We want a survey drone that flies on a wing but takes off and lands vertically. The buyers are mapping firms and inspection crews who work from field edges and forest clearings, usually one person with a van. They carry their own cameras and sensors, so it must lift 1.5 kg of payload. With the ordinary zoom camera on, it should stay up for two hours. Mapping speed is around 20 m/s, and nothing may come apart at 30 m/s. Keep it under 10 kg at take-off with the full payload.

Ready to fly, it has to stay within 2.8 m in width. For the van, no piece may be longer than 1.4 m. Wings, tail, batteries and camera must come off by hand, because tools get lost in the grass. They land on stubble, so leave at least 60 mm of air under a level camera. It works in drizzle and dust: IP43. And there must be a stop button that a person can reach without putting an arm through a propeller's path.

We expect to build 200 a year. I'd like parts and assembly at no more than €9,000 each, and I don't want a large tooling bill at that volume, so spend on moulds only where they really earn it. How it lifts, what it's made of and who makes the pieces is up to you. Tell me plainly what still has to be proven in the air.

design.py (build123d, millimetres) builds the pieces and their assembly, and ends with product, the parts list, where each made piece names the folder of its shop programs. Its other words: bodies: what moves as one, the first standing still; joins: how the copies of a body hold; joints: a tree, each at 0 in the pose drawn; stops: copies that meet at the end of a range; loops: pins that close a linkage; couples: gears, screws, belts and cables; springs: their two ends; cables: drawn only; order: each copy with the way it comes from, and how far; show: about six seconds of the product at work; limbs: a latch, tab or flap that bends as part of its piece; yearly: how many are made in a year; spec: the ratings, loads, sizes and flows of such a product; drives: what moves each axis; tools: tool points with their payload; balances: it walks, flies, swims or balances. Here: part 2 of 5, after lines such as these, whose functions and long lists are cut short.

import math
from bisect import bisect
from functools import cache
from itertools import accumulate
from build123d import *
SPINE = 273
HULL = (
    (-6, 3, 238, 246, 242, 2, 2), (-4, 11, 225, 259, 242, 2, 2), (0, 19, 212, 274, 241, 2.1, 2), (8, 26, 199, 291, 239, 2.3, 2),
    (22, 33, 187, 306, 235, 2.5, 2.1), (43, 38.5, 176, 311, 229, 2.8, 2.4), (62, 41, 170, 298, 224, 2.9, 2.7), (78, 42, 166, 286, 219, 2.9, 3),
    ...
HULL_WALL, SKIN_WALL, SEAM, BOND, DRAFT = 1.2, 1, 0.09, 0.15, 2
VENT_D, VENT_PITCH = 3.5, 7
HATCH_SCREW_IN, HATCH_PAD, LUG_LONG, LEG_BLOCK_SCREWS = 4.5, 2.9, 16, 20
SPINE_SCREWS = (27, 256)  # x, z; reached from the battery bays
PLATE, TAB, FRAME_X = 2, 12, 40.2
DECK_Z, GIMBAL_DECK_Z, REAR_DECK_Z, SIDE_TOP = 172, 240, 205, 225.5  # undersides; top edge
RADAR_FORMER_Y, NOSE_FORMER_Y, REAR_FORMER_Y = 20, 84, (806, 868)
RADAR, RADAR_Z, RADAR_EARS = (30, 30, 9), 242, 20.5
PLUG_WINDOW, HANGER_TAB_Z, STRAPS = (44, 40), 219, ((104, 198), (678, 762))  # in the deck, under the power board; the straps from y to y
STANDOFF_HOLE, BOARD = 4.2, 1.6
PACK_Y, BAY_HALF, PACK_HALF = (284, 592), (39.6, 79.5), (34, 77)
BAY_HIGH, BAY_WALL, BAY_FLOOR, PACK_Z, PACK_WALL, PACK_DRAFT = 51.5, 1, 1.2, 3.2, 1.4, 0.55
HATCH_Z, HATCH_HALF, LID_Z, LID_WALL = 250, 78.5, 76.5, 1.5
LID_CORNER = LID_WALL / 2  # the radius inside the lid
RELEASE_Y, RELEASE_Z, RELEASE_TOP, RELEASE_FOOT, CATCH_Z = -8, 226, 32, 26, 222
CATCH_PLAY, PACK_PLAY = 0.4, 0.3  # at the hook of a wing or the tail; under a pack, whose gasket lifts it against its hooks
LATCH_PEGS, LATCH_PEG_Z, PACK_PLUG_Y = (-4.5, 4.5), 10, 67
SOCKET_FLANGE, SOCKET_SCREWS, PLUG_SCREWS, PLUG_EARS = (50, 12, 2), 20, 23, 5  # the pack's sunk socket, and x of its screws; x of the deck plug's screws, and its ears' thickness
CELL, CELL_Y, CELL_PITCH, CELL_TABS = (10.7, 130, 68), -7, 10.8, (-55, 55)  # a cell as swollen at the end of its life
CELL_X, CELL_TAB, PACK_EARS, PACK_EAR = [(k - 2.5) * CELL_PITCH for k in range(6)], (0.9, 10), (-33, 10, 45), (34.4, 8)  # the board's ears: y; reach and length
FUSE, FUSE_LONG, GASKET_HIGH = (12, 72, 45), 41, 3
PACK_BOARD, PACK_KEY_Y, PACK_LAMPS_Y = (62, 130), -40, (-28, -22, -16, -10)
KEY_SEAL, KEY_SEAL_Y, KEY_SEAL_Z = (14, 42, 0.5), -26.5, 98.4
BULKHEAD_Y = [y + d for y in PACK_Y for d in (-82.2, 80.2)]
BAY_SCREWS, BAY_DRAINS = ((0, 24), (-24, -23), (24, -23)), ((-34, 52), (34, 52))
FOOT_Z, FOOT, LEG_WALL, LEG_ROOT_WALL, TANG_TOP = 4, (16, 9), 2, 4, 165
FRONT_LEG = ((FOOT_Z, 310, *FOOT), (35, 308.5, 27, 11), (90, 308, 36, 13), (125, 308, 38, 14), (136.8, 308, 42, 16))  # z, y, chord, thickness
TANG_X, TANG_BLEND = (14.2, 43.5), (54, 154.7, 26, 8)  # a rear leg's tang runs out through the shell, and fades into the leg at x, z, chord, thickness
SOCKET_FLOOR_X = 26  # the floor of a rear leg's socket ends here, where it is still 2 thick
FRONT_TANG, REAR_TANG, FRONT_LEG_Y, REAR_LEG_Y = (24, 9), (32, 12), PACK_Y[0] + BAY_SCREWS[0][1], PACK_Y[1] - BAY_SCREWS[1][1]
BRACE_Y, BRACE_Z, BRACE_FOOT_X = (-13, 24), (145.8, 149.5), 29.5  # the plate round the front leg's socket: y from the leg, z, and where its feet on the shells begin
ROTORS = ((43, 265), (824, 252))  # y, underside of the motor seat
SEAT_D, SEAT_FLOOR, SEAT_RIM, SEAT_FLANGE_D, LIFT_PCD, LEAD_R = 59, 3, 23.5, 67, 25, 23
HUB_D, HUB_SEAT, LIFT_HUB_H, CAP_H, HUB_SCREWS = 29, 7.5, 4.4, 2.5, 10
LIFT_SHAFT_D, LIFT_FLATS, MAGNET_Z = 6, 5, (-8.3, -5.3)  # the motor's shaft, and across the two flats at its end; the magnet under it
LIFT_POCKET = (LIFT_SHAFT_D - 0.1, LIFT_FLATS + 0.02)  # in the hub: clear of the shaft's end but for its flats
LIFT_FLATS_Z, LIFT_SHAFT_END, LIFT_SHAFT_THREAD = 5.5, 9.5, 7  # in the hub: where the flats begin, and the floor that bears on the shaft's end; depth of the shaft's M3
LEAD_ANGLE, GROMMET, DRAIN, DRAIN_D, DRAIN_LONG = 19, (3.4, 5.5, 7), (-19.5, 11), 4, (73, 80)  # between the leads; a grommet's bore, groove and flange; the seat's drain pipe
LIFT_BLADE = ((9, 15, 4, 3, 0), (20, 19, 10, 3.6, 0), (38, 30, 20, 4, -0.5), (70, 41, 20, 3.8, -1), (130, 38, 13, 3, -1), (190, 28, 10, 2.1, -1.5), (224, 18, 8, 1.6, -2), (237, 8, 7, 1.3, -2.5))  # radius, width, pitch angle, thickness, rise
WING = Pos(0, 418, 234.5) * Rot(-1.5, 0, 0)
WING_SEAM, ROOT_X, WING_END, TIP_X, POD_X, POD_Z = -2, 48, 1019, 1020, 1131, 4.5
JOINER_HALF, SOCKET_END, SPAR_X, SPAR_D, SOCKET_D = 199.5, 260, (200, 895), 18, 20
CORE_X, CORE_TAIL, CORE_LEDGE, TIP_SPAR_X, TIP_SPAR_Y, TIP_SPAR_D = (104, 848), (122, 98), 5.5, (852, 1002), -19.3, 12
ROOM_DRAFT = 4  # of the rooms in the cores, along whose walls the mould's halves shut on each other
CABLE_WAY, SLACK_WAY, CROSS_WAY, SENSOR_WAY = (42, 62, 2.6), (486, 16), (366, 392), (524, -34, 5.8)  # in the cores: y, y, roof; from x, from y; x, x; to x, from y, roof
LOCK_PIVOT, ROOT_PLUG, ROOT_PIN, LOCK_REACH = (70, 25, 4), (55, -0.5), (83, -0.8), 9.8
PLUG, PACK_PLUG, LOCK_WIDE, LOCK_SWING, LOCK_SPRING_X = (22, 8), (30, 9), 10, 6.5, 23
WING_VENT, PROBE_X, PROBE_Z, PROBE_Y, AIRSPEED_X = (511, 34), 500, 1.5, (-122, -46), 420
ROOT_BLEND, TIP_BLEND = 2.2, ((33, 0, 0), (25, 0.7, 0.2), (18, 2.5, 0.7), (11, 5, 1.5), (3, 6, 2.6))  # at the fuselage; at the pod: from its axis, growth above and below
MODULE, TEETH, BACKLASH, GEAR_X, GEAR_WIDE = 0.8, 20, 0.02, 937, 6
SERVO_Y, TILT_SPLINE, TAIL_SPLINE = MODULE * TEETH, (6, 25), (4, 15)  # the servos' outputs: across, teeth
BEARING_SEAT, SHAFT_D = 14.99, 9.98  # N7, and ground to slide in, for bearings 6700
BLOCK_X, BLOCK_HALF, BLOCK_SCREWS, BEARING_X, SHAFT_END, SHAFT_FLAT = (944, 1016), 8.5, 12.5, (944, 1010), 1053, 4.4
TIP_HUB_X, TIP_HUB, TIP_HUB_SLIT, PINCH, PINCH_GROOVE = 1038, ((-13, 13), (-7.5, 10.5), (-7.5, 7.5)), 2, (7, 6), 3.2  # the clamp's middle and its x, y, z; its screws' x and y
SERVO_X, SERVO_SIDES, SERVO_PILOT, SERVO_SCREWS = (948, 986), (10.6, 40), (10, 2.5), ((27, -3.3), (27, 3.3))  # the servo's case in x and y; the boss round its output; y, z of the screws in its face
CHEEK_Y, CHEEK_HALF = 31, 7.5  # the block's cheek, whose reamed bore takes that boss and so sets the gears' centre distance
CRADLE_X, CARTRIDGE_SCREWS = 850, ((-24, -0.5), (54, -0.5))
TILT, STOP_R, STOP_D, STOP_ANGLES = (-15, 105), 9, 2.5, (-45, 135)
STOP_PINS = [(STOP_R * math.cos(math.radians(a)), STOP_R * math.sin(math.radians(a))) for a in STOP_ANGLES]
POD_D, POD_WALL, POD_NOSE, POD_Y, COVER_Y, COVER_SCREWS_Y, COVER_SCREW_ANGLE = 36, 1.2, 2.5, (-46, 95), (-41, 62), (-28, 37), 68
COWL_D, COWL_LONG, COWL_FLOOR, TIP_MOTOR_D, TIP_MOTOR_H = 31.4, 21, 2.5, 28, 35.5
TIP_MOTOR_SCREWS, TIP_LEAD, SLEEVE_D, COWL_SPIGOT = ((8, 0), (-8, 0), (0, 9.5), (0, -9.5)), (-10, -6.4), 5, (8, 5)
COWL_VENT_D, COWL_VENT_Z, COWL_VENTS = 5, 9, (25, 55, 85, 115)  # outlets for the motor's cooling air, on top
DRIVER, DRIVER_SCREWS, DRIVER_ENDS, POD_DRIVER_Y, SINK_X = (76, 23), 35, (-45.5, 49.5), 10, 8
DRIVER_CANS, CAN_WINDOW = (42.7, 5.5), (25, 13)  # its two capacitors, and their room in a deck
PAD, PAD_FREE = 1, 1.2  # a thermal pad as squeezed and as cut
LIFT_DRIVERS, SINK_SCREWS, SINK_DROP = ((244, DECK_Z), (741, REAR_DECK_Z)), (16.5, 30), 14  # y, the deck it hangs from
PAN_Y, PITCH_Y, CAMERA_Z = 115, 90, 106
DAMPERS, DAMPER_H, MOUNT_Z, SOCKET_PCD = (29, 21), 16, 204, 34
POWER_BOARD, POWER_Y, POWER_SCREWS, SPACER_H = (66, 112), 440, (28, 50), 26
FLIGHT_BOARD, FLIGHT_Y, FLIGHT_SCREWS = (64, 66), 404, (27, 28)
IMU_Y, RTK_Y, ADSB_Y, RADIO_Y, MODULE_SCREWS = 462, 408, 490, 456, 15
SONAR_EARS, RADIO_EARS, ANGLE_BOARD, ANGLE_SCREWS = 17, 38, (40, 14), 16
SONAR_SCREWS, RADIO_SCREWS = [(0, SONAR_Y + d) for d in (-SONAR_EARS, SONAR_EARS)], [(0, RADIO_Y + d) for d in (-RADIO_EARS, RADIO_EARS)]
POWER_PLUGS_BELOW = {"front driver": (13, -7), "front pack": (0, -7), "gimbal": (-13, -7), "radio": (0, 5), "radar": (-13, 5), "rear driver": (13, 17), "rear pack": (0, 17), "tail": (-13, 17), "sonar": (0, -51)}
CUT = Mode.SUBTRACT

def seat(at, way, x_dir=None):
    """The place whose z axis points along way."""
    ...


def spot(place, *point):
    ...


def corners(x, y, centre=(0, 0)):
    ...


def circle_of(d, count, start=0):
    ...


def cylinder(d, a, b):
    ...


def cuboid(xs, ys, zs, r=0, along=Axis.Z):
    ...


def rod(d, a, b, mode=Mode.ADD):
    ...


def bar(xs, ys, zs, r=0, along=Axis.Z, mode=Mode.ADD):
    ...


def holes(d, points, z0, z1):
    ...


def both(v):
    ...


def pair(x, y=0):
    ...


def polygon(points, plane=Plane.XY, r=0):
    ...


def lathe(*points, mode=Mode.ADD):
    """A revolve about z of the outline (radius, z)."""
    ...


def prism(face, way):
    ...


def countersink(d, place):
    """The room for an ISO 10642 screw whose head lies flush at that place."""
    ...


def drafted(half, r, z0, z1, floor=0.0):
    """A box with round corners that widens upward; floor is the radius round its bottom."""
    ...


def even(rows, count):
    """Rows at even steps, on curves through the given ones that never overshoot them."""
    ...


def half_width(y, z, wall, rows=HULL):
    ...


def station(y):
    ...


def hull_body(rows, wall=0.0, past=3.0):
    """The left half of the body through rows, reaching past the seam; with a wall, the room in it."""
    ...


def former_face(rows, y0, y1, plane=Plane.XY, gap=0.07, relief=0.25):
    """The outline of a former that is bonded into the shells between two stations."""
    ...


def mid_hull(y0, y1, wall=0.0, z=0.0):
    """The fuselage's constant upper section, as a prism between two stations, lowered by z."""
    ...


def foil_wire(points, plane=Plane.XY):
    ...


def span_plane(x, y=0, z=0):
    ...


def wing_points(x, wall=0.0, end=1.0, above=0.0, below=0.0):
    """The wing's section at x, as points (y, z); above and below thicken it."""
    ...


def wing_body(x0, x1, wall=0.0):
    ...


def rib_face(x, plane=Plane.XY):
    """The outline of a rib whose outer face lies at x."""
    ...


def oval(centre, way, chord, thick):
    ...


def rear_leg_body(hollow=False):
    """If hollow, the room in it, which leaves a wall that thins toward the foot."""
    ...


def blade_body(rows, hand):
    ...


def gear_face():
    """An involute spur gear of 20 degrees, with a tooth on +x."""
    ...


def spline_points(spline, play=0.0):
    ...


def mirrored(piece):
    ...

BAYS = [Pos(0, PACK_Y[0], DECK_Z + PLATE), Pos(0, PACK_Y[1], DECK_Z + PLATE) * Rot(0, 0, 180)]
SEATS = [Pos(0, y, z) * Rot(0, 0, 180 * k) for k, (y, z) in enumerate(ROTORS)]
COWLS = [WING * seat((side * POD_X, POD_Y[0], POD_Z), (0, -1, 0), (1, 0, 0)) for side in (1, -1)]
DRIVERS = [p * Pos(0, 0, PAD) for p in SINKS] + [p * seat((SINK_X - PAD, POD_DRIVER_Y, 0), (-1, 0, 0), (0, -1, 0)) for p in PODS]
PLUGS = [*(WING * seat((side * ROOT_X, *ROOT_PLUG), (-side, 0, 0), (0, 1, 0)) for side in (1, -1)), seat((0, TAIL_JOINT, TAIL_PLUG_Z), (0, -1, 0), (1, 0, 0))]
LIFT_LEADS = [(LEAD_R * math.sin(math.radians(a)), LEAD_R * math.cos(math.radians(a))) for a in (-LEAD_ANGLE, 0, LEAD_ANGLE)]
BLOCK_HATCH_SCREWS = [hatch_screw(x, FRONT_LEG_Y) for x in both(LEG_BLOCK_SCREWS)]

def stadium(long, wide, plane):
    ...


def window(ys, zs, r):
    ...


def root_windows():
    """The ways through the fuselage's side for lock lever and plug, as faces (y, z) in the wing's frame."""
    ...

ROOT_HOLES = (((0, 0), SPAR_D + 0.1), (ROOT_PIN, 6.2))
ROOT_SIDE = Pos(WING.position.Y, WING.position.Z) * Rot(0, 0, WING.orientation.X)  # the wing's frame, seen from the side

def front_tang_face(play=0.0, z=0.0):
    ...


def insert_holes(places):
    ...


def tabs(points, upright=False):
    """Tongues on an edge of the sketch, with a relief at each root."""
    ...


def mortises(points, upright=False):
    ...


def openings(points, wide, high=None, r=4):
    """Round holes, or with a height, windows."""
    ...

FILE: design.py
def shelf(y0, y1, z):
    """The outline of a deck that is bonded to both shells."""
    edge = Edge.make_spline([Vector(min(half_width(y, v, HULL_WALL + 0.2) for v in (z, z + PLATE)), y) for y in (y0 + (y1 - y0) * k / 10 for k in range(11))])
    other = edge.mirror(Plane.YZ)
    add(Face(Wire([edge, Edge.make_line(edge @ 1, other @ 1), other, Edge.make_line(other @ 0, edge @ 0)])))


def tapered(*rows):
    """A plate's outline, symmetric about x = 0, from rows (y, half width)."""
    add(polygon([*((w, y) for y, w in rows), *((-w, y) for y, w in rows[::-1])]))


def flat(sketch, thick=PLATE):
    with BuildPart() as plate:
        extrude(sketch.sketch, thick, dir=(0, 0, 1))
    return plate.part


BULKHEAD_TAB_X, BULKHEAD_TAB_Z, MOTOR_DECK_TABS = 25, 200, 18
FRAME_Y = (BULKHEAD_Y[0] - 3.3, BULKHEAD_Y[3] + PLATE + 3.3)
BAY_HOLES = [spot(bay, *p)[:2] for bay in BAYS for p in BAY_SCREWS]
LEG_HOLES, BAY_NUTS = [BAY_HOLES[k] for k in (0, 4, 5)], [BAY_HOLES[k] for k in (1, 2, 3)]
PLUG_HOLES = [spot(bay, *p)[:2] for bay in BAYS for p in pair(PLUG_SCREWS, PACK_PLUG_Y)]
SINK_HOLES = [corners(*SINK_SCREWS, (0, y)) for y, _ in LIFT_DRIVERS]
TRAY_HOLES, COAX_HOLE = corners(*POWER_SCREWS, (0, POWER_Y)), (-35.5, 427)


def make_deck():
    with BuildSketch() as deck:
        tapered((FRAME_Y[0], FRAME_X), (FRAME_Y[1], FRAME_X))
        mortises([(x, y + 1) for x in both(BULKHEAD_TAB_X) for y in BULKHEAD_Y])
        openings([(0, FRAME_Y[0])], 31, 11)
        openings([spot(bay, 0, PACK_PLUG_Y)[:2] for bay in BAYS], PACK_PLUG[0] + 0.3, PACK_PLUG[1] + 0.3, 1.6)
        openings(corners(15, 55, (0, POWER_Y)), 10, 22)
        openings([(0, POWER_Y + POWER_PLUGS_BELOW["sonar"][1])], 12, 10)
        openings([(x, POWER_Y + d) for x in both(26) for d in both(36)], 9, 15)
        openings([COAX_HOLE], 5)
        openings([(0, POWER_Y + POWER_PLUGS_BELOW["radio"][1])], *PLUG_WINDOW)
        openings([(0, y) for y in (548, 645)], 50, 26)
        openings([spot(DRIVERS[0], DRIVER_CANS[0], 0, 0)[:2]], *CAN_WINDOW, 1.5)
        openings(LEG_HOLES + PLUG_HOLES, 3.4)
        openings([spot(bay, *p)[:2] for bay in BAYS for p in BAY_DRAINS], 4)
        openings([*BAY_NUTS, *SINK_HOLES[0], *TRAY_HOLES, *SONAR_SCREWS, *RADIO_SCREWS], STANDOFF_HOLE)
    return flat(deck)


def make_side_plate():
    with BuildSketch() as side:
        Polygon((FRAME_Y[0], DECK_Z), (610, DECK_Z), (FRAME_Y[1], DECK_Z + 6), (FRAME_Y[1], SIDE_TOP), (FRAME_Y[0], SIDE_TOP), align=None)
        mortises([(y + 1, BULKHEAD_TAB_Z) for y in BULKHEAD_Y], upright=True)
        openings([(spot(bay, 0, RELEASE_Y)[1], CATCH_Z - 5) for bay in BAYS], 24, 10, 1.5)
        openings([(y, 199) for y in (234, 326, 550, 642)], 44, 30, 8)
        openings([(y, 189) for y in (402, 474)], 56, 18, 8)
    return flat(side)


def make_bulkhead():
    with BuildSketch() as bulkhead:
        add(former_face(HULL, 400, 402))
        add(window(both(FRAME_X), (DECK_Z + PLATE, 300), 0), mode=Mode.INTERSECT)
        tabs([(x, DECK_Z + PLATE) for x in both(BULKHEAD_TAB_X)])
        tabs([(x, BULKHEAD_TAB_Z) for x in both(FRAME_X)], upright=True)
        with Locations(*pair(FRAME_X, HANGER_TAB_Z)):  # notches that set the spar hangers' height
            Rectangle(2 * PLATE + 0.1, TAB + 0.05, mode=CUT)
        openings(corners(FRAME_X - PLATE, TAB / 2 - 0.8, (0, HANGER_TAB_Z)), 2.3)
        mortises([(0, GIMBAL_DECK_Z + 1), (0, REAR_DECK_Z + 1)])
        openings([(0, 191), (0, 223)], 62, 19, 6)
        openings([(0, 256)], 40, 16, 7)
        openings(pair(*SPINE_SCREWS), 3.4)
    return flat(bulkhead)


def make_spar_hanger():
    ends = (BULKHEAD_Y[1] + PLATE + 0.05, BULKHEAD_Y[2] - 0.05)
    with BuildSketch() as hanger:
        add(window(ends, (204, 247), 3))
        tabs([(y, HANGER_TAB_Z) for y in ends], upright=True)
        add([ROOT_SIDE * f for f in root_windows()], mode=CUT)
        for at, d in ROOT_HOLES:
            openings([spot(ROOT_SIDE, *at)[:2]], d)
        openings([(386, 235)], 26, 13)
    return flat(hanger)


def make_radar_former():
    with BuildSketch() as former:
        add(former_face(HULL, RADAR_FORMER_Y, RADAR_FORMER_Y + PLATE, gap=0.15, relief=0.05))
        add(window(both(50), (200, ROTORS[0][1] - PLATE), 0), mode=Mode.INTERSECT)
        tabs([(0, ROTORS[0][1] - PLATE)])
        openings(pair(RADAR_EARS, RADAR_Z), STANDOFF_HOLE)
        openings([(0, RADAR_Z)], RADAR[0] + 0.6, RADAR[1] + 0.6, 2)
        openings([(0, 214)], 26, 14)
    return flat(former)


def make_nose_former():
    with BuildSketch() as former:
        add(former_face(HULL, NOSE_FORMER_Y, NOSE_FORMER_Y + PLATE))
        add(window(both(50), (214, 300), 0), mode=Mode.INTERSECT)
        mortises([*((x, ROTORS[0][1] - 1) for x in both(MOTOR_DECK_TABS)), (0, GIMBAL_DECK_Z + 1)])
        openings([(0, 252)], 54, 14)
        openings([(0, 228)], 62, 16, 6)
    return flat(former)


def motor_deck_holes(place):
    on = lambda points: [spot(place, *p)[:2] for p in points]
    openings(on([(0, 0)]), 12)
    openings(on(circle_of(LIFT_PCD, 4, 45)), 3.4)
    openings(on([(x, 0) for x in both(ANGLE_SCREWS)]), STANDOFF_HOLE)
    openings(on([(0, LEAD_R - 0.6)]), 23, 9, 4.4)
    openings(on([DRAIN]), DRAIN_D + 0.4)


def make_front_motor_deck():
    with BuildSketch() as deck:
        shelf(RADAR_FORMER_Y - 3.5, NOSE_FORMER_Y, ROTORS[0][1] - PLATE)
        openings(pair(23, 73), 12, 10)
        tabs([(x, NOSE_FORMER_Y) for x in both(MOTOR_DECK_TABS)])
        mortises([(0, RADAR_FORMER_Y + 1)])
        motor_deck_holes(SEATS[0])
    return flat(deck)


def make_gimbal_deck():
    with BuildSketch() as deck:
        shelf(NOSE_FORMER_Y + PLATE, BULKHEAD_Y[0], GIMBAL_DECK_Z)
        tabs([(0, NOSE_FORMER_Y + PLATE), (0, BULKHEAD_Y[0])])
        openings(corners(*DAMPERS, (0, PAN_Y)), STANDOFF_HOLE)
        openings([(0, PAN_Y + 2)], 42, 42, 8)
        openings([(0, 170)], 56, 46, 8)
    return flat(deck)


def make_damper_plate():
    with BuildSketch() as plate:
        RectangleRounded(2 * DAMPERS[0] + 12, 2 * DAMPERS[1] + 12, 6)
        openings(corners(*DAMPERS) + circle_of(SOCKET_PCD, 3, 30), 3.4)
        openings([(0, 0)], 20)
    return flat(plate)


def make_rear_deck():
    with BuildSketch() as deck:
        tapered((BULKHEAD_Y[3] + PLATE, 38), (REAR_FORMER_Y[0], 34))
        tabs([(0, BULKHEAD_Y[3] + PLATE), (0, REAR_FORMER_Y[0])])
        openings(SINK_HOLES[1], STANDOFF_HOLE)
        openings([(0, LIFT_DRIVERS[1][0])], 50, 44, 8)
        openings([(0, 789)], 38, 22, 6)
        openings([spot(DRIVERS[1], DRIVER_CANS[0], 0, 0)[:2]], *CAN_WINDOW, 1.5)
    return flat(deck)


def make_motor_former(k):
    top = ROTORS[1][1] - PLATE
    with BuildSketch() as former:
        add(former_face(HULL, REAR_FORMER_Y[k], REAR_FORMER_Y[k] + PLATE, relief=0.18))
        add(window(both(50), (100, top), 0), mode=Mode.INTERSECT)
        tabs([(x, top) for x in both(MOTOR_DECK_TABS)])
        openings([(0, 227)], 48, 30, 8)
        openings([(0, 191 + 6 * k)], 40 - 8 * k, 16, 7)
        if k == 0:
            mortises([(0, REAR_DECK_Z + 1)])
    return flat(former)


def make_motor_former_a():
    return make_motor_former(0)


def make_motor_former_b():
    return make_motor_former(1)


def make_rear_motor_deck():
    with BuildSketch() as deck:
        shelf(ROTORS[1][0] - 33, REAR_FORMER_Y[1] + PLATE + 3.5, ROTORS[1][1] - PLATE)
        mortises([(x, y + 1) for x in both(MOTOR_DECK_TABS) for y in REAR_FORMER_Y])
        motor_deck_holes(SEATS[1])
    return flat(deck)


def make_avionics_tray():
    with BuildSketch() as tray:
        add(window(both(34), (371, 507), 4))
        openings([*TRAY_HOLES, *((x, y) for x in both(MODULE_SCREWS) for y in (RTK_Y, IMU_Y, ADSB_Y))], 3.4)
        openings(corners(*FLIGHT_SCREWS, (0, FLIGHT_Y)), STANDOFF_HOLE)
        openings(pair(30, 471.5), 19, 29)  # passes the root sockets, and the wings' wires
        openings([(0, 441)], 54, 6, 2.5)
    return flat(tray)


# ================================================================ Legs
def leg_web(y):
    """The web of a leg block, from the deck down to the belly, and the brace across it, whose two feet are bonded to the shells and take the drag of a landing."""
    half, (y0, y1) = FRAME_X - 0.2, (y + d for d in BRACE_Y)
    bar(both(half), (y - 2, y + 2), (100, DECK_Z))
    bar(both(half), (y0, y1), BRACE_Z)
    for side in (1, -1):
        bar(sorted((side * BRACE_FOOT_X, side * half)), (y0, y1), (100, BRACE_Z[1]))
    extrude(former_face(HULL, y0, y1, station(y0)), y1 - y0, dir=(0, 1, 0), mode=Mode.INTERSECT)


def make_front_leg_block():
    with BuildPart() as block:
        leg_web(FRONT_LEG_Y)
        extrude(front_tang_face(4, 140), DECK_Z - 140, dir=(0, 0, 1))
        extrude(front_tang_face(0.3, 130), TANG_TOP - 130, dir=(0, 0, 1), mode=CUT)
        holes(3.4, LEG_HOLES[:1], 160, 175)
        for side in (1, -1):
            bar(sorted((side * 9, side * 35)), (300, 316), (150, 169), 4, Axis.Y, CUT)
        for place in BLOCK_HATCH_SCREWS:
            add(place * cylinder(7.5, (0, 0, -HATCH_PAD), (0, 0, -9)))
            add(place * cylinder(8, (0, 0, -HATCH_PAD), (0, 0, 1)), mode=CUT)
        insert_holes(BLOCK_HATCH_SCREWS)
    return block.part


def rear_tang(x0, x1, play=0.0):
    return prism(stadium(REAR_TANG[0] + play, REAR_TANG[1] + play, span_plane(x0, REAR_LEG_Y, TANG_TOP - REAR_TANG[1] / 2)), (x1 - x0, 0, 0))


def make_rear_leg_block():  # fills the belly between the two legs' sockets
    ends = [REAR_LEG_Y + d for d in both(REAR_TANG[0] / 2 + 3)]
    with BuildPart() as block:
        loft([former_face(HULL, y, y, station(y)) for y in ends])
        bar(both(FRAME_X - 0.2), (ends[0] - 1, ends[1] + 1), (100, DECK_Z), mode=Mode.INTERSECT)
        for side in (1, -1):
            add(rear_tang(*sorted((side * 14, side * 50)), 0.3), mode=CUT)
            bar(sorted((side * SOCKET_FLOOR_X, side * 50)), [REAR_LEG_Y + d for d in both(REAR_TANG[0] / 2 + 0.15)], (100, TANG_TOP - REAR_TANG[1] / 2), mode=CUT)
        holes(3.4, LEG_HOLES[1:], 160, 175)
        bar(both(11), (ends[0] - 1, ends[1] + 1), (152, 169), 4, Axis.Y, CUT)
    return block.part


def make_front_leg():
    loft_of = lambda rows, wall: Solid.make_loft([oval((0, y, z), (0, 0, 1), c - 2 * wall, t - 2 * wall) for z, y, c, t in rows])
    rows = even(FRONT_LEG, 14)
    with BuildPart() as leg:
        add(loft_of(rows, 0))
        extrude(front_tang_face(0, FRONT_LEG[-1][0] - 1), TANG_TOP - FRONT_LEG[-1][0] + 1, dir=(0, 0, 1))
        add(loft_of([(FOOT_Z - 1, *rows[0][1:]), *rows[1:-1]], LEG_WALL), mode=CUT)
        holes(4, [(0, FRONT_LEG_Y + d) for d in both(7)], 120, 170)  # powder outlets
        holes(4, LEG_HOLES[:1], TANG_TOP - 7, 170)
    return leg.part


@cache
def make_left_leg():
    z, (blend_x, blend_z, *blend) = TANG_TOP - REAR_TANG[1] / 2, TANG_BLEND
    with BuildPart() as leg:
        add(rear_leg_body())
        add(hull_body(HULL).moved(Pos(SEAM, 0, -SEAM)), mode=CUT)
        add(rear_tang(*TANG_X))
        loft([stadium(*REAR_TANG, span_plane(TANG_X[1], REAR_LEG_Y, z)), stadium(*blend, span_plane(blend_x, REAR_LEG_Y, blend_z))])
        add(rear_leg_body(hollow=True), mode=CUT)
        for y in both(7):  # powder outlets
            rod(4, (10, REAR_LEG_Y + y, z), (44, REAR_LEG_Y + y, z), CUT)
            rod(4, (43, REAR_LEG_Y + y, z + 0.1), (56, REAR_LEG_Y + y, z - 5.5), CUT)
        holes(4, [max(LEG_HOLES)], TANG_TOP - 7, 170)
    return leg.part


def make_right_leg():
    return mirrored(make_left_leg())


def make_foot():
    up = (0, 0, 1)
    with BuildPart() as foot:
        add(Solid.make_loft([oval((0, 0, z), up, FOOT[0] - less, FOOT[1] - less) for z, less in ((0, 4), (1, 1.6), (2.4, 0.4), (FOOT_Z, 0))]))
        add(Solid.make_loft([oval((0, 0, z), up, FOOT[0] - less, FOOT[1] - less) for z, less in ((FOOT_Z, 4.1), (FOOT_Z + 6, 4.4))]))
    return foot.part


# ================================================================ Batteries
def bay_notch(reach=50):
    """The way through both walls of a bay for a pack's latches; its sides lean 8 degrees."""
    sides = [(RELEASE_Y - 11, 34), (RELEASE_Y + 11, 34), (RELEASE_Y + 14, 55), (RELEASE_Y - 14, 55)]
    return prism(polygon(sides, span_plane(-reach), 1), (2 * reach, 0, 0))


def make_bay():
    inner = [v - BAY_WALL for v in BAY_HALF]
    with BuildPart() as bay:
        add(drafted(BAY_HALF, 4, 0, BAY_HIGH, 1.6))
        add(drafted(inner, 3, BAY_FLOOR, BAY_HIGH + 1, 0.6), mode=CUT)
        for side in (1, -1):
            bar(sorted((side * 29.6, side * 30.4)), both(60), (BAY_FLOOR, PACK_Z - PACK_PLAY))
            for y in (-55, 45):  # guide ribs with a lead-in
                x = side * (PACK_HALF[0] + 0.15)
                add(Solid.make_loft([Wire.make_polygon([(a, y - t, z), (side * 39.2, y - t, z), (side * 39.2, y + t, z), (a, y + t, z)])
                                     for a, z, t in ((x, 0.6, 0.6), (x + side * 0.2, 12, 0.5), (side * 38.9, 22, 0.4))], ruled=True))
        add(bay_notch(), mode=CUT)
        bar(both(PACK_PLUG[0] / 2 + 0.2), [PACK_PLUG_Y + d for d in both(PACK_PLUG[1] / 2 + 0.2)], (-1, 2), 1.6, mode=CUT)
        holes(3.4, [*BAY_SCREWS, *BAY_DRAINS, *pair(PLUG_SCREWS, PACK_PLUG_Y)], -1, 2)
    return bay.part


def make_pack_gasket():  # closed-cell foam round the plug, which the pack squeezes by a third
    with BuildSketch() as gasket:
        RectangleRounded(PACK_PLUG[0] + 8, PACK_PLUG[1] + 7, 4)
        openings([(0, 0)], *PACK_PLUG, 2)
    return flat(gasket, GASKET_HIGH)


def case_side(z):
    return PACK_HALF[0] + (z - PACK_Z) * math.tan(math.radians(PACK_DRAFT))


def socket_recess():
    """The room in a pack's floor for its socket's flange."""
    long, wide, thick = SOCKET_FLANGE
    return [cuboid(both(long / 2 + 0.1), [PACK_PLUG_Y + d for d in both(wide / 2 + 0.1)], (PACK_Z - 1, PACK_Z + thick), 2.1),
            *(cylinder(3, (x, y, PACK_Z + 1), (x, y, PACK_Z + thick + 4.6)) for x, y in pair(SOCKET_SCREWS, PACK_PLUG_Y))]


def make_pack_case(drilled=True):
    """Its socket lies flush in the floor, against a shoulder that takes the push of plugging in."""
    long, wide, thick = SOCKET_FLANGE
    shoulder = PACK_Z + thick + PACK_WALL
    with BuildPart() as case:
        add(drafted(PACK_HALF, 4, PACK_Z, LID_Z, 2))
        add(drafted([v - PACK_WALL for v in PACK_HALF], 2.6, PACK_Z + PACK_WALL, LID_Z + 1, 0.6), mode=CUT)
        bar(both(long / 2 + 1.5), (PACK_PLUG_Y - wide / 2 - 1.5, PACK_HALF[1] - 0.4), (PACK_Z + 1.2, shoulder), 0.8)
        add([Solid.make_cone(3, 2.9, 4.6, Plane((x, y, shoulder))) for x, y in pair(SOCKET_SCREWS, PACK_PLUG_Y)])
        add(socket_recess(), mode=CUT)
        bar(both(PACK_PLUG[0] / 2 + 0.1), [PACK_PLUG_Y + d for d in both(PACK_PLUG[1] / 2 + 0.1)], (0, shoulder + 1), 1.6, mode=CUT)
        for y in LATCH_PEGS * drilled:
            rod(3.1, (-40, RELEASE_Y + y, LATCH_PEG_Z), (40, RELEASE_Y + y, LATCH_PEG_Z), CUT)
    return case.part


def lid_body(wall=0.0):
    """The piece of the spine that a pack carries, with drafted ends; with a wall, the room in it."""
    half, z = HATCH_HALF - 0.5 - wall, LID_Z - bool(wall)
    ends = prism(polygon([(-half, z), (half, z), (half - 0.4, 105), (0.4 - half, 105)], span_plane(-50)), (100, 0, 0))
    return mid_hull(-90, 90, wall, DECK_Z + PLATE) & ends

def lid_rooms():
    """The three rooms in a lid, between and beside the two ribs that stand on the case's rim; their corners are rounded."""
    x, low, high = case_side(LID_Z), LID_Z - 2, LID_Z + 20
    ribs = [prism(polygon([(side * v, z) for v, z in ((x - 1.32, low), (x - 0.07, low), (x + 0.16, high), (x - 1.6, high))], station(-80)), (0, 160, 0)) for side in (1, -1)]
    rooms = lid_body(LID_WALL).cut(*ribs).solids()
    return [room.fillet(LID_CORNER, [e for e in room.edges() if e.center().Z > LID_Z and abs(e.center().X) > 1]) for room in rooms]


LID_HOLES = [(PACK_KEY_Y, 8), *((y, 2.2) for y in PACK_LAMPS_Y)]


def make_pack_lid():
    with BuildPart() as lid:
        add(lid_body())
        add(lid_rooms(), mode=CUT)
        for y in PACK_EARS:
            bar(both(36), [CELL_Y + y + d for d in both(PACK_EAR[1] / 2 + 1.1)], (LID_Z - 1, LID_Z + BOARD + 0.1), mode=CUT)
        bar(both(KEY_SEAL[0] / 2 + 0.2), [KEY_SEAL_Y + d for d in both(KEY_SEAL[1] / 2 + 0.2)], (KEY_SEAL_Z, 105), 3.2, mode=CUT)
        for y, d in LID_HOLES:
            holes(d, [(0, y)], 90, 105)
    return lid.part


def make_key_seal():  # a translucent skin over the key and the lamps, which keeps the rain out of the pack
    with BuildSketch() as seal:
        RectangleRounded(*KEY_SEAL[:2], 3)
    return flat(seal, KEY_SEAL[2])


KEYPAD_Z, KEY_ROOT = SPINE - DECK_Z - PLATE - LID_WALL - 1.75, PACK_LAMPS_Y[0] - 3  # the underside of its plate; where the tongue leaves it


def make_pack_keypad():  # the key on its springy tongue, and light pipes for the four level lamps
    top, board, z = KEY_SEAL_Z, LID_Z + BOARD, KEYPAD_Z
    pin = lambda d, y, end: Solid.make_cone(d / 2, d / 2 - 0.012 * abs(end - z), abs(end - z), Plane((0, y, z), z_dir=(0, 0, end - z)))
    with BuildPart() as keypad:
        bar(both(4.5), (KEY_ROOT, PACK_LAMPS_Y[-1] + 4), (z, z + 1.5), 2)
        bar(both(2), (PACK_KEY_Y, PACK_LAMPS_Y[0]), (z, z + 1))
        add([pin(7.4, PACK_KEY_Y, top), pin(2.6, PACK_KEY_Y, board + 5.2), *(pin(2, y, end) for y in PACK_LAMPS_Y for end in (top, board + 2))])
    return keypad.part


LATCH_WIDE, LATCH_WALL, LATCH_HOOK, BUTTON_Z = 20, 1.4, 1.5, (RELEASE_Z - DECK_Z - PLATE + 0.5, LID_Z - 0.5)
LATCH_BACK = ((35.2, 15), (35.9, 32), (37.7, 44), (37.7, BUTTON_Z[0]), (39.8, BUTTON_Z[1]))  # x, z of the arm's and the button's inner side, which leaves them room to give


def latch_button(wall=0.0):
    """The release button, flush with the fuselage; with a wall, the room in it."""
    wires = []
    for x, less in ((37, wall), (48, wall + 0.2)):
        side = [(RELEASE_FOOT / 2 - 0.45 - less, BUTTON_Z[0] + less), (RELEASE_TOP / 2 - 0.45 - less, BUTTON_Z[1] - less)]
        wires.append(polygon([*side, *((-y, z) for y, z in side[::-1])], span_plane(x), 2 - wall).outer_wire())
    return Solid.make_loft(wires, ruled=True) & mid_hull(-30, 30, wall, DECK_Z + PLATE)


def behind_latch():
    """All that lies between a latch and the pack."""
    return prism(polygon([(0, -40), (LATCH_BACK[0][0], -40), *LATCH_BACK, (LATCH_BACK[-1][0], 120), (0, 120)], station(-50)), (0, 100, 0))


def make_pack_latch():
    """A tapered spring arm with a hook, and the hollow release button at its free end; 6 N on the button free the hook."""
    x, hook, catch, low = FRAME_X - 0.4, FRAME_X + LATCH_HOOK, CATCH_Z - DECK_Z - PLATE - 0.1, BUTTON_Z[0] + 1
    with BuildPart() as latch:
        add(latch_button())
        add([latch_button(LATCH_WALL), behind_latch()], mode=CUT)
        extrude(polygon([(case_side(5) + 0.05, 5), (38.3, 5), (38.4, 15), (38.4, 34), (x, catch - 7), (hook, catch - 1), (hook, catch), (x, catch), (x, low), (LATCH_BACK[3][0] + 0.1, low),
                         *LATCH_BACK[3::-1], (case_side(14) + 0.05, 14)], station(-LATCH_WIDE / 2)), LATCH_WIDE, dir=(0, 1, 0))
        for y in LATCH_PEGS:
            rod(2.9, (case_side(LATCH_PEG_Z) - 1.3, y, LATCH_PEG_Z), (36, y, LATCH_PEG_Z))
    return latch.part


# ================================================================ Lift rotors
def make_motor_seat():
    r, rim = SEAT_D / 2, SEAT_RIM + SEAM
    with BuildPart() as cup:
        lathe((5, 0), (r - 0.4, 0), (r, 0.4), (r, rim), (SEAT_FLANGE_D / 2, rim), (SEAT_FLANGE_D / 2, rim + 0.7), (SEAT_FLANGE_D / 2 - 0.7, rim + 1.4),
              (r - 0.7, rim + 1.4), (r - 1.2, rim + 0.9), (r - 1.2, SEAT_FLOOR), (5, SEAT_FLOOR))
        holes(3.4, circle_of(LIFT_PCD, 4, 45), -1, 4)
        holes(GROMMET[1], LIFT_LEADS, -1, 4)  # for the leads' grommets
        holes(DRAIN_D + 0.1, [DRAIN], -1, 4)  # for the pipe that drains the cup overboard
        rod(8, (0, -40, 12), (0, 40, 12), CUT)  # cooling air
    return cup.part


def shaft_end(d, flats):
    """Across the end of the lift motor's shaft, whose two flats carry the torque."""
    face = (Face(Wire.make_circle(d / 2)) & window(both(4), both(flats / 2), 0)).face()
    return face.fillet_2d(1.6, [v for v in face.vertices() if abs(v.Y) > 1])


def make_propeller_hub():
    """The screw clamps the floor of its blind bore onto the whole end face of the shaft."""
    r = HUB_D / 2
    with BuildPart() as hub:
        lathe((0, 0), (5.6, 0), (6, 0.4), (6, 2), (r - 0.4, 2), (r, 2.4), (r, HUB_SEAT), (4.95, HUB_SEAT), (4.95, HUB_SEAT + 3.6), (4.55, HUB_SEAT + 4), (0, HUB_SEAT + 4))
        holes(LIFT_SHAFT_D, [(0, 0)], -1, LIFT_FLATS_Z)
        extrude(shaft_end(*LIFT_POCKET), LIFT_SHAFT_END, dir=(0, 0, 1), mode=CUT)
        holes(3.2, [(0, 0)], 0, HUB_SEAT + 5)
        holes(3, pair(HUB_SCREWS), 1, 8)
    return hub.part


def make_propeller_cap():
    r = HUB_D / 2
    with BuildPart() as cap:
        lathe((3.75, 0), (r, 0), (r, CAP_H - 1), (r - 1, CAP_H), (3.75, CAP_H))
        holes(3.4, pair(HUB_SCREWS), -1, 4)
    return cap.part


LIFT_HUB_HOLES = [(0, 10.1), *((x, 3.3) for x in both(HUB_SCREWS))]


def make_front_propeller():  # carbon and epoxy, bought as a balanced pair
    r, h = HUB_D / 2 - 0.3, LIFT_HUB_H / 2
    with BuildPart() as propeller:
        lathe((0, -h), (r - 0.1, -h), (r, 0), (r - 0.1, h), (0, h))
        with PolarLocations(0, 2):
            add(blade_body(LIFT_BLADE, -1))
        for x, d in LIFT_HUB_HOLES:
            holes(d, [(x, 0)], -4, 4)
    return propeller.part


def make_rear_propeller():
    return mirrored(make_front_propeller())


def sink_section():
    """Across the lift driver's heat sink: a base with five fins."""
    fins = [p for x in (10, 5, 0, -5, -10) for w in [2 if x == 0 else 0.9] for p in ((x + w, -3), (x + w - 0.2, -9), (x - w + 0.2, -9), (x - w, -3))]
    return [(-20, 0), (20, 0), (20, -3), *fins, (-20, -3)]


def make_heat_sink():
    with BuildPart() as sink:
        extrude(polygon(sink_section(), span_plane(-DRIVER[0] / 2)), DRIVER[0], dir=(1, 0, 0))
        holes(3.4, corners(*SINK_SCREWS[::-1]), -4, 1)
        holes(2, pair(DRIVER_SCREWS), -10, 1)
    return sink.part


def make_thermal_pad():
    with BuildPart() as pad:
        bar(both(DRIVER_SCREWS - 2.5), both(10), (-PAD_FREE, 0), 2)
    return pad.part


# ================================================================ Wings
LOCK_WINDOW = ((15.4, 31.8), both(LOCK_WIDE / 2 + 0.5))


def wing_vent_holes():
    return [(WING_VENT[0] + VENT_PITCH * (k - (count - 1) / 2), WING_VENT[1] + y) for y, count in ((-6, 5), (0, 6), (6, 5)) for k in range(count)]


def wing_skin(side):
    """Starts the upper (1) or lower (-1) skin of the left wing."""
    add(wing_body(ROOT_X - 6, WING_END + 6))
    add(wing_body(ROOT_X - 8, WING_END + 8, SKIN_WALL), mode=CUT)
    bar((ROOT_X, WING_END), both(200), sorted((WING_SEAM + side * SEAM, side * 30)), mode=Mode.INTERSECT)


@cache
def upper_skin():
    with BuildPart() as skin:
        wing_skin(1)
        with Locations(LOCK_PIVOT):
            bar(*LOCK_WINDOW, (0, 20), 1.5, mode=CUT)
    return skin.part


def make_left_upper_skin():
    with BuildPart() as skin:
        add(upper_skin())
        rod(4.2, (PROBE_X, -70, PROBE_Z), (PROBE_X, -48, PROBE_Z), CUT)
    return skin.part


def make_right_upper_skin():
    return mirrored(upper_skin())


@cache
def make_left_lower_skin():
    with BuildPart() as skin:
        wing_skin(-1)
        holes(3, wing_vent_holes(), -20, -5)
    return skin.part


def make_right_lower_skin():
    return mirrored(make_left_lower_skin())


def drafted_room(xs, ys, roof):
    """A room in a core that is open downward."""
    grow = (roof + 16) * math.tan(math.radians(ROOM_DRAFT))
    return Solid.make_loft([Pos(0, 0, z) * window((xs[0] - g, xs[1] + g), (ys[0] - g, ys[1] + g), 0).outer_wire() for z, g in ((-16, grow), (roof, 0))], ruled=True)


def spar_room():
    """The room for sleeve and spar between the two cores; it is open upward."""
    rooms = []
    for x0, x1, d in ((CORE_X[0] - 5, SOCKET_END + 1, SOCKET_D), (SOCKET_END + 1, CORE_X[1] + 5, SPAR_D)):
        r, flare = d / 2 + 0.1, 16 * math.tan(math.radians(ROOM_DRAFT))
        top = [(r, 0), (r + flare, 16), (-r - flare, 16), (-r, 0)]
        section = Wire([Edge.make_three_point_arc((-r, 0), (0, -r), (r, 0)), *(Edge.make_line(p, q) for p, q in zip(top, top[1:]))])
        rooms.append(prism(span_plane(x0) * Face(section), (x1 - x0, 0, 0)))
    return rooms


def nose_rooms():
    """For the airspeed sensor or the compass, with lead and hoses, and for the probe's holder."""
    x, y, roof = SENSOR_WAY
    return [drafted_room((CROSS_WAY[0], x), (y, 0), roof), drafted_room((PROBE_X - 7, PROBE_X + 10), (-70, y + 1), 16)]


def rear_rooms():
    """For the cables, their slack and the vents, and for the sensor's lead."""
    (y0, y1, roof), end = CABLE_WAY, CORE_X[1] + 5
    return [drafted_room(xs, ys, roof) for xs, ys in (((CORE_X[0] - 5, end), (y0, y1)), ((SLACK_WAY[0], end), (SLACK_WAY[1], y0 + 1)), (CROSS_WAY, (0, y0 + 1)))]


def make_core(inner, ends, rooms):
    """Rigid foam that is bonded to the spar and to both skins, from y = inner to a line through ends"""
    (x0, x1), way = CORE_X, math.copysign(1, inner)
    plan = lambda z, g: Wire.make_polygon([(x0 + g, inner + way * g, z), (x1 - g, inner + way * g, z), (x1 - g, ends[1] - way * g, z), (x0 + g, ends[0] - way * g, z)])
    with BuildPart() as core:
        add(wing_body(x0 - 2, x1 + 2, SKIN_WALL + BOND))
        add(Solid.make_loft([plan(WING_SEAM + z, abs(z) * math.tan(math.radians(DRAFT))) for z in (-18, 0, 18)], ruled=True), mode=Mode.INTERSECT)
        for room in spar_room() + rooms:
            add(room, mode=CUT)
    return core.part


@cache
def make_left_nose_core():
    return make_core(-CORE_LEDGE, (-70, -70), nose_rooms())


@cache
def make_left_rear_core():
    return make_core(CORE_LEDGE, CORE_TAIL, rear_rooms())


def make_right_nose_core():
    return mirrored(make_left_nose_core())


def make_right_rear_core():
    return mirrored(make_left_rear_core())


@cache
def make_left_tilt_cradle():  # bonded to spar, tip spar and skins; the tilt unit slides into it from the wing's end
    (x0, x1), rib, high, half = (CRADLE_X, BLOCK_X[1]), SPAR_X[1] + 1, both(15), BLOCK_HALF + 0.15
    with BuildPart() as cradle:
        for xs, ys in (((x0, BLOCK_X[0] + 26), (-13, -4)), ((x0, x1), (-13, -9.2)), ((rib, rib + 3), (-13, 50)), ((rib, rib + 7), (12, 51)), ((rib, x1), (47, 51)), ((x1 - 16, x1), (-31, -9.2)), ((x1 - 8, x1), (47, 61))):
            bar(xs, ys, high)
        rod(TIP_SPAR_D + 2.6, (x0, TIP_SPAR_Y, 0), (TIP_SPAR_X[1] + 1, TIP_SPAR_Y, 0))
        add(wing_body(x0 - 2, x1 + 2, SKIN_WALL + BOND), mode=Mode.INTERSECT)
        rod(SPAR_D + 0.1, (x0 - 1, 0, 0), (rib, 0, 0), CUT)
        rod(TIP_SPAR_D + 0.1, (x0 - 1, TIP_SPAR_Y, 0), (TIP_SPAR_X[1], TIP_SPAR_Y, 0), CUT)
        rod(6, (x0, TIP_SPAR_Y + 2, 0), (x1 - 11, TIP_SPAR_Y + 2, 0), CUT)  # lets out powder and air
        extrude(polygon([(rib + 3, -half), (BLOCK_X[0] + 23, -half), (BLOCK_X[0] + 28, -12), (BLOCK_X[0] + 28, 12), (BLOCK_X[0] + 23, half), (rib + 3, half)], station(-9.2)), 12, dir=(0, 1, 0), mode=CUT)
        bar((x1 - 11.5, x1 + 1), (-16.4, 0), high, mode=CUT)
        bar((rib - 1, rib + 8), (25, 42.5), both(3.5), 3, Axis.X, CUT)
        for y, z in CARTRIDGE_SCREWS:
            rod(4, (x1 - 6.5, y, z), (x1 + 1, y, z), CUT)
    return cradle.part


def make_right_tilt_cradle():
    return mirrored(make_left_tilt_cradle())


def lock_cradle(place):
    """Cheeks, spring seat and stop for a lock lever that pivots at that place; the wall it reaches through lies 19 behind the pivot."""
    half = LOCK_WIDE / 2 + 0.3
    with Locations(place):
        bar((-20, 31), both(half + 2.6), (-11.4, -10))
        for side in (1, -1):
            for xs, top in (((-20, 5), 3.6), ((5, 31), -1)):
                bar(xs, sorted((side * half, side * (half + 2.6))), (-11, top))
        rod(3.4, (LOCK_SPRING_X, 0, -11), (LOCK_SPRING_X, 0, -7))
        bar((28, 31), both(3), (-11, -2 - 29.7 * math.tan(math.radians(LOCK_SWING))))
        rod(3.05, (0, -9, 0), (0, 9, 0), CUT)
        bar((-24, -18), both(6), (-2.05, 6.2), 1.5, Axis.X, CUT)


def plug_window(place, z0, z1):
    add(place * cuboid(both(PLUG[0] / 2 + 0.15), both(PLUG[1] / 2 + 0.15), (z0, z1), 1.6), mode=CUT)


@cache
def make_left_root_rib():
    with BuildPart() as rib:
        extrude(rib_face(ROOT_X + 3, span_plane(ROOT_X)), 3, dir=(1, 0, 0))
        rod(10, (ROOT_X + 1, *ROOT_PIN), (ROOT_X + 19, *ROOT_PIN))
        lock_cradle(Pos(LOCK_PIVOT))
        bar((LOCK_PIVOT[0] + 16, LOCK_PIVOT[0] + 31), (5, LOCK_PIVOT[1] - 7), (-7.4, 3))  # a saddle on the sleeve, under the button
        rod(SOCKET_D + 0.1, (40, 0, 0), (110, 0, 0), CUT)
        rod(6.1, (40, *ROOT_PIN), (ROOT_X + 17, *ROOT_PIN), CUT)
        plug_window(WING.inverse() * PLUGS[0], -4, 1)
    return rib.part


def make_right_root_rib():
    return mirrored(make_left_root_rib())


def make_lock_lever():
    """A hook with a lead-in at one end and a flush button at the other"""
    catch = ROOT_X - LOCK_REACH - LOCK_PIVOT[0] - CATCH_PLAY
    with BuildPart() as lever:
        extrude(polygon([(catch - 7, 2), (catch - 7, -0.5), (catch - 1.5, -4.3), (catch, -4.3), (catch, -2), (30, -2), (30, 8.3), (16, 8.3), (16, 3.5), (12, 2)],
                        station(-LOCK_WIDE / 2 + 0.6)), LOCK_WIDE - 1.2, dir=(0, 1, 0))
        rod(7, (0, -LOCK_WIDE / 2, 0), (0, LOCK_WIDE / 2, 0))
        rod(3.3, (0, -6, 0), (0, 6, 0), CUT)
        rod(5.8, (LOCK_SPRING_X, 0, -3), (LOCK_SPRING_X, 0, 0), CUT)
    return lever.part


def tube(outer, inner, z0, z1, lead=0.0):
    """lead is a chamfer at both ends: outside, or if negative, inside."""
    (r, a), (bore, b) = (outer / 2, max(lead, 0)), (inner / 2, max(-lead, 0))
    with BuildPart() as length:
        lathe(*dict.fromkeys([(bore + b, z0), (r - a, z0), (r, z0 + a), (r, z1 - a), (r - a, z1), (bore + b, z1), (bore, z1 - b), (bore, z0 + b)]))
    return length.part


def make_lock_spring():
    return tube(5, 4, 0, 10)


def make_probe_holder():  # saddles the spar
    y = PROBE_Y[1]
    with BuildPart() as holder:
        bar((PROBE_X - 4, PROBE_X + 4), (y, y + 10), (PROBE_Z - 4, PROBE_Z + 4), 2, Axis.Y)
        bar((PROBE_X + 3.5, PROBE_X + 6.5), (y + 2, -6), (-3.5, 5))
        bar((PROBE_X + 3.5, PROBE_X + 20), (-11.5, -5), both(5.5))
        rod(SPAR_D + 0.1, (PROBE_X, 0, 0), (PROBE_X + 30, 0, 0), CUT)
        rod(5.7, (PROBE_X, y - 1, PROBE_Z), (PROBE_X, y + 14, PROBE_Z), CUT)
    return holder.part


# ================================================================ Tilt drive
def make_tilt_block():
    (x0, x1), h = BLOCK_X, BLOCK_HALF
    with BuildPart() as block:
        with BuildSketch(Plane.XY.offset(-h)) as top:
            Polygon((x0, -9), (x1 - 8, -9), (x1 - 8, -16), (x1, -16), (x1, 16), (x1 - 8, 16), (x1 - 8, 9), (x0, 9), align=None)
            fillet([v for v in top.vertices() if abs(v.X - x1 + 8) < 0.1 and abs(v.Y) < 10], 3.2)
        extrude(amount=2 * h)
        with BuildSketch(Plane.XY.offset(-CHEEK_HALF)) as cheek:
            Polygon((x0, 8), (SERVO_X[0] + 4, 8), (SERVO_X[0] + 4, 9), (SERVO_X[0], 9), (SERVO_X[0], CHEEK_Y), (x0, CHEEK_Y), align=None)
            fillet([v for v in cheek.vertices() if math.dist((v.X, v.Y), (SERVO_X[0], 9)) < 0.1], 1.55)
        extrude(amount=2 * CHEEK_HALF)
        rod(SERVO_PILOT[0], (x0 - 1, SERVO_Y, 0), (SERVO_X[0] + 1, SERVO_Y, 0), CUT)
        for y, z in SERVO_SCREWS:
            add([countersink(2.5, seat((x0, y, z), (-1, 0, 0))), cylinder(2.9, (x0, y, z), (SERVO_X[0] + 1, y, z))], mode=CUT)
        rod(13.6, (x0 - 1, 0, 0), (x1 + 1, 0, 0), CUT)
        rod(BEARING_SEAT, (x0 - 1, 0, 0), (BEARING_X[0] + 4, 0, 0), CUT)
        rod(BEARING_SEAT, (BEARING_X[1], 0, 0), (x1 + 1, 0, 0), CUT)
        chamfer(block.edges().filter_by(GeomType.CIRCLE).filter_by(lambda e: abs(2 * e.radius - BEARING_SEAT) < 0.01 and min(abs(e.center().X - x) for x in BLOCK_X) < 0.01), 0.3)
        for y in both(BLOCK_SCREWS):
            rod(2.5, (x1 - 6, y, 0), (x1 + 1, y, 0), CUT)
            rod(2.05, (x1 - 7, y, 0), (x1, y, 0), CUT)
    return block.part


SHAFT_LONG, RING_Z, FLAT_Z = SHAFT_END - GEAR_X, BEARING_X[1] + 4 - GEAR_X, TIP_X + 3 - GEAR_X
SHAFT_GROOVES = [(RING_Z, 1.1, 4.7), *((TIP_HUB_X + x - PINCH_GROOVE / 2 - GEAR_X, PINCH_GROOVE, SHAFT_FLAT) for x in both(PINCH[0]))]  # z, wide, floor: for the snap ring, and for the two pinch screws


def shaft_profile(r=SHAFT_D / 2):
    """The tilt shaft's outline (radius, z), from the gear's free face."""
    tip, collar = MODULE * (TEETH + 2) / 2, BEARING_X[0] - GEAR_X
    grooves = [p for z, wide, floor in SHAFT_GROOVES for p in ((r, z), (floor, z), (floor, z + wide), (r, z + wide))]
    return [(3.5, 0), (tip, 0), (tip, GEAR_WIDE), (5.7, GEAR_WIDE), (5.7, collar), (r, collar), *grooves, (r, SHAFT_LONG - 1), (4.6, SHAFT_LONG), (3.5, SHAFT_LONG)]


def make_tilt_shaft():
    with BuildPart() as shaft:
        lathe((3.5, GEAR_WIDE), *shaft_profile()[3:])
        extrude(gear_face(), GEAR_WIDE, dir=(0, 0, 1))
        holes(7, [(0, 0)], -1, 10)
        bar((SHAFT_FLAT, 6), both(5), (FLAT_Z, SHAFT_LONG + 1), mode=CUT)
    return shaft.part


def hub_bore():
    """Across the tip hub's bore (y, z), whose flat lies on the shaft's."""
    return (Face(Wire.make_circle(SHAFT_D / 2 + 0.02)) & window(both(6), (-SHAFT_FLAT - 0.02, 6), 0)).face()


def make_tip_hub():
    """A slit clamp. Its two screws draw it shut on the shaft's flat, and lie in the shaft's grooves, so that even a slack one keeps the wingtip on."""
    (x0, x1), ys, (z0, z1) = TIP_HUB
    with BuildPart() as hub:
        bar(*TIP_HUB)
        extrude(span_plane(x0) * hub_bore(), x1 - x0, dir=(1, 0, 0), mode=CUT)
        bar((x0, x1), (0, ys[1]), both(TIP_HUB_SLIT / 2), mode=CUT)
        holes(3.4, pair(*PINCH), z0, 0)
        holes(3, pair(*PINCH), 0, z1)
    return hub.part


def make_tilt_pinion():
    with BuildPart() as pinion:
        extrude(gear_face(), GEAR_WIDE, dir=(0, 0, 1))
        rod(9, (0, 0, 1), (0, 0, GEAR_WIDE + 2))
        extrude(polygon(spline_points(TILT_SPLINE, 0.03)), 10, dir=(0, 0, 1), mode=CUT)  # mates with the servo's 25-tooth spline
    return pinion.part


@cache
def make_left_tip_rib():
    thick = WING_END - BLOCK_X[1]
    with BuildPart() as rib:
        extrude(rib_face(WING_END, span_plane(BLOCK_X[1])), thick, dir=(1, 0, 0))
        rod(14, (1010, 0, 0), (1025, 0, 0), CUT)  # seat of a shaft seal 10 x 14 x 3
        for at in STOP_PINS:
            rod(STOP_D, (1010, *at), (1025, *at), CUT)
        add([countersink(3, seat((WING_END, *at), (1, 0, 0))) for at in CARTRIDGE_SCREWS], mode=CUT)
        add([countersink(2.5, seat((WING_END, y, 0), (1, 0, 0))) for y in both(BLOCK_SCREWS)], mode=CUT)
    return rib.part


def make_right_tip_rib():
    return mirrored(make_left_tip_rib())


# ================================================================ Wingtips and pods
POD_R = POD_D / 2
COVER_SEATS = [seat((POD_R * math.cos(a), y, POD_R * math.sin(a)), (math.cos(a), 0, math.sin(a))) for y in COVER_SCREWS_Y for a in both(math.radians(COVER_SCREW_ANGLE))]


def sector(r0, r1, a0, a1, plane):
    at = lambda r, a: Vector(r * math.cos(math.radians(a)), r * math.sin(math.radians(a)))
    arcs = [Edge.make_three_point_arc(at(r, a0), at(r, (a0 + a1) / 2), at(r, a1)) for r in (r0, r1)]
    return plane * Face(Wire([*arcs, *(Edge.make_line(at(r0, a), at(r1, a)) for a in (a0, a1))]))


@cache
def make_left_wingtip():
    pod, inner = Pos(POD_X, 0, POD_Z), POD_R - POD_WALL
    along = lambda d, y0, y1: pod * cylinder(d, (0, y0, 0), (0, y1, 0))
    nose, (hub_x, hub_y, hub_z) = WING.inverse() * COWLS[0], TIP_HUB
    with BuildPart() as tip:
        loft([Face(foil_wire(wing_points(x, above=up, below=down), span_plane(x))) for x, up, down in (*((TIP_X + 17 * k, 0, 0) for k in range(5)), *((POD_X - d, a, b) for d, a, b in TIP_BLEND))])
        add(wing_body(TIP_X + 1.5, POD_X - 6, SKIN_WALL), mode=CUT)
        add(along(POD_D, *POD_Y))
        # the pocket for the hub, which goes in from the pod and bears on the root wall; the web to the pod, and the boss for the stop slots
        inside = [cuboid((TIP_X + 1, TIP_HUB_X + hub_x[1]), (hub_y[0] - 2, hub_y[1] + 2), both(15)), cuboid((TIP_X + 1, POD_X - 12), (hub_y[0] - 1.5, hub_y[0]), both(15)),
                  cuboid((TIP_X + 1, TIP_X + 5), both(13), both(15))]
        add([s & wing_body(TIP_X + 0.5, POD_X - 9, SKIN_WALL / 2) for s in inside])
        bar((TIP_HUB_X + hub_x[0], POD_X), *((a - 0.15, b + 0.15) for a, b in (hub_y, hub_z)), mode=CUT)
        rod(10.3, (TIP_X - 1, 0, 0), (TIP_HUB_X, 0, 0), CUT)
        rod(6, (POD_X - 50, hub_y[0] - 3, 0), (POD_X - 50, 0, 0), CUT)  # lets the powder out of the nose
        add(Solid.make_cone(5.8, 5.1, 0.7, span_plane(TIP_X)), mode=CUT)
        holes(6.2, [(TIP_HUB_X + x, y) for x, y in pair(*PINCH)], -15, hub_z[0])  # the heads of the hub's two screws
        with BuildSketch(span_plane(TIP_X - 1)):
            for a in STOP_ANGLES:
                SlotArc(Edge.make_circle(STOP_R, start_angle=a + TILT[0] - 1, end_angle=a + TILT[1] + 1), STOP_D + 0.5)
        extrude(amount=4.5, mode=CUT)
        # the pod: open on its outer side for the cover, and at the back for the lamp
        add(along(2 * inner, POD_Y[0] + POD_NOSE, POD_Y[1] + 1), mode=CUT)
        add(along(POD_D + 0.6, POD_Y[1], POD_Y[1] + 5), mode=CUT)
        for y in COVER_SCREWS_Y:
            for a0, a1 in ((COVER_SCREW_ANGLE - 10, 115), (-115, 10 - COVER_SCREW_ANGLE)):
                extrude(pod * sector(inner - 3.1, inner + 0.5, a0, a1, station(y - 4)), 8, dir=(0, 1, 0))
        extrude(pod * sector(inner - 0.1, POD_R + 2, -90, 90, station(COVER_Y[0])), COVER_Y[1] - COVER_Y[0], dir=(0, 1, 0), mode=CUT)
        add([pod * p * cylinder(3, (0, 0, 0), (0, 0, -5)) for p in COVER_SEATS], mode=CUT)
        add([nose * cylinder(d, (x, y, 1), (x, y, -4)) for (x, y), d in (((0, 0), COWL_SPIGOT[0] + 0.1), (TIP_LEAD, 5), *((p, SLEEVE_D + 0.1) for p in TIP_MOTOR_SCREWS))], mode=CUT)
        bar((POD_X - 24, POD_X - 12), (8, 40), (-3.5, 4.5), 3.5, Axis.X, CUT)  # the cable's way into the pod
    return tip.part


def make_right_wingtip():
    return mirrored(make_left_wingtip())


def cover_section():
    """The pod cover's extrusion (x outboard, z): half a tube with a platform for the driver board, and two voids."""
    inner = POD_R - POD_WALL
    at = lambda r, a: Vector(r * math.cos(math.radians(a)), r * math.sin(math.radians(a)))
    arc = lambda r, a0, a1: Edge.make_three_point_arc(at(r, a0), at(r, (a0 + a1) / 2), at(r, a1))
    lines = lambda *points: [Edge.make_line(p, q) for p, q in zip(points, points[1:])]
    outer = Wire([arc(POD_R, -89.5, 89.5), *lines(at(POD_R, 89.5), at(inner, 89.5)), arc(inner, 89.5, 46), *lines(at(inner, 46), (SINK_X, 10), (SINK_X, -10), at(inner, -46)),
                  arc(inner, -46, -89.5), *lines(at(inner, -89.5), at(POD_R, -89.5))])
    voids = [Wire([arc(inner, s * 7, s * 40), *lines(at(inner, s * 40), (SINK_X + 1.4, s * 9), (SINK_X + 1.4, s * 2), at(inner, s * 7))]) for s in (1, -1)]
    return Face(outer, voids)


def make_pod_cover():
    with BuildPart() as cover:
        extrude(station(COVER_Y[0] + 0.2) * cover_section(), COVER_Y[1] - COVER_Y[0] - 0.4, dir=(0, 1, 0))
        add([p * cylinder(2.4, (0, 0, 1), (0, 0, -2)) for p in COVER_SEATS], mode=CUT)
        for y in both(DRIVER_SCREWS):
            rod(2, (SINK_X - 1, POD_DRIVER_Y + y, 0), (SINK_X + 5.5, POD_DRIVER_Y + y, 0), CUT)
            rod(1.6, (SINK_X, POD_DRIVER_Y + y, 0), (SINK_X + 7, POD_DRIVER_Y + y, 0), CUT)
    return cover.part


def make_lamp_dome():
    r, long = POD_R, 14
    with BuildPart() as dome:
        with BuildSketch(Plane.XZ):
            Ellipse(r, long)
            Ellipse(r - 2.4, long - 1.4, mode=CUT)
            Rectangle(r, long + 1, align=(Align.MIN, Align.MIN), mode=Mode.INTERSECT)
            add(window((r - 2.4, r - POD_WALL - 0.15), (-4, 0), 0))
            add(window((2.55, 4), (4, long - 1), 0))  # holds a 5 mm lamp
        revolve(axis=Axis.Z)
    return dome.part


COWL_LEADS = pair(*TIP_LEAD)
COWL_OUTLETS = [Rot(0, 0, a) * seat((COWL_D / 2, 0, COWL_VENT_Z), (1, 0, 0)) for a in COWL_VENTS]
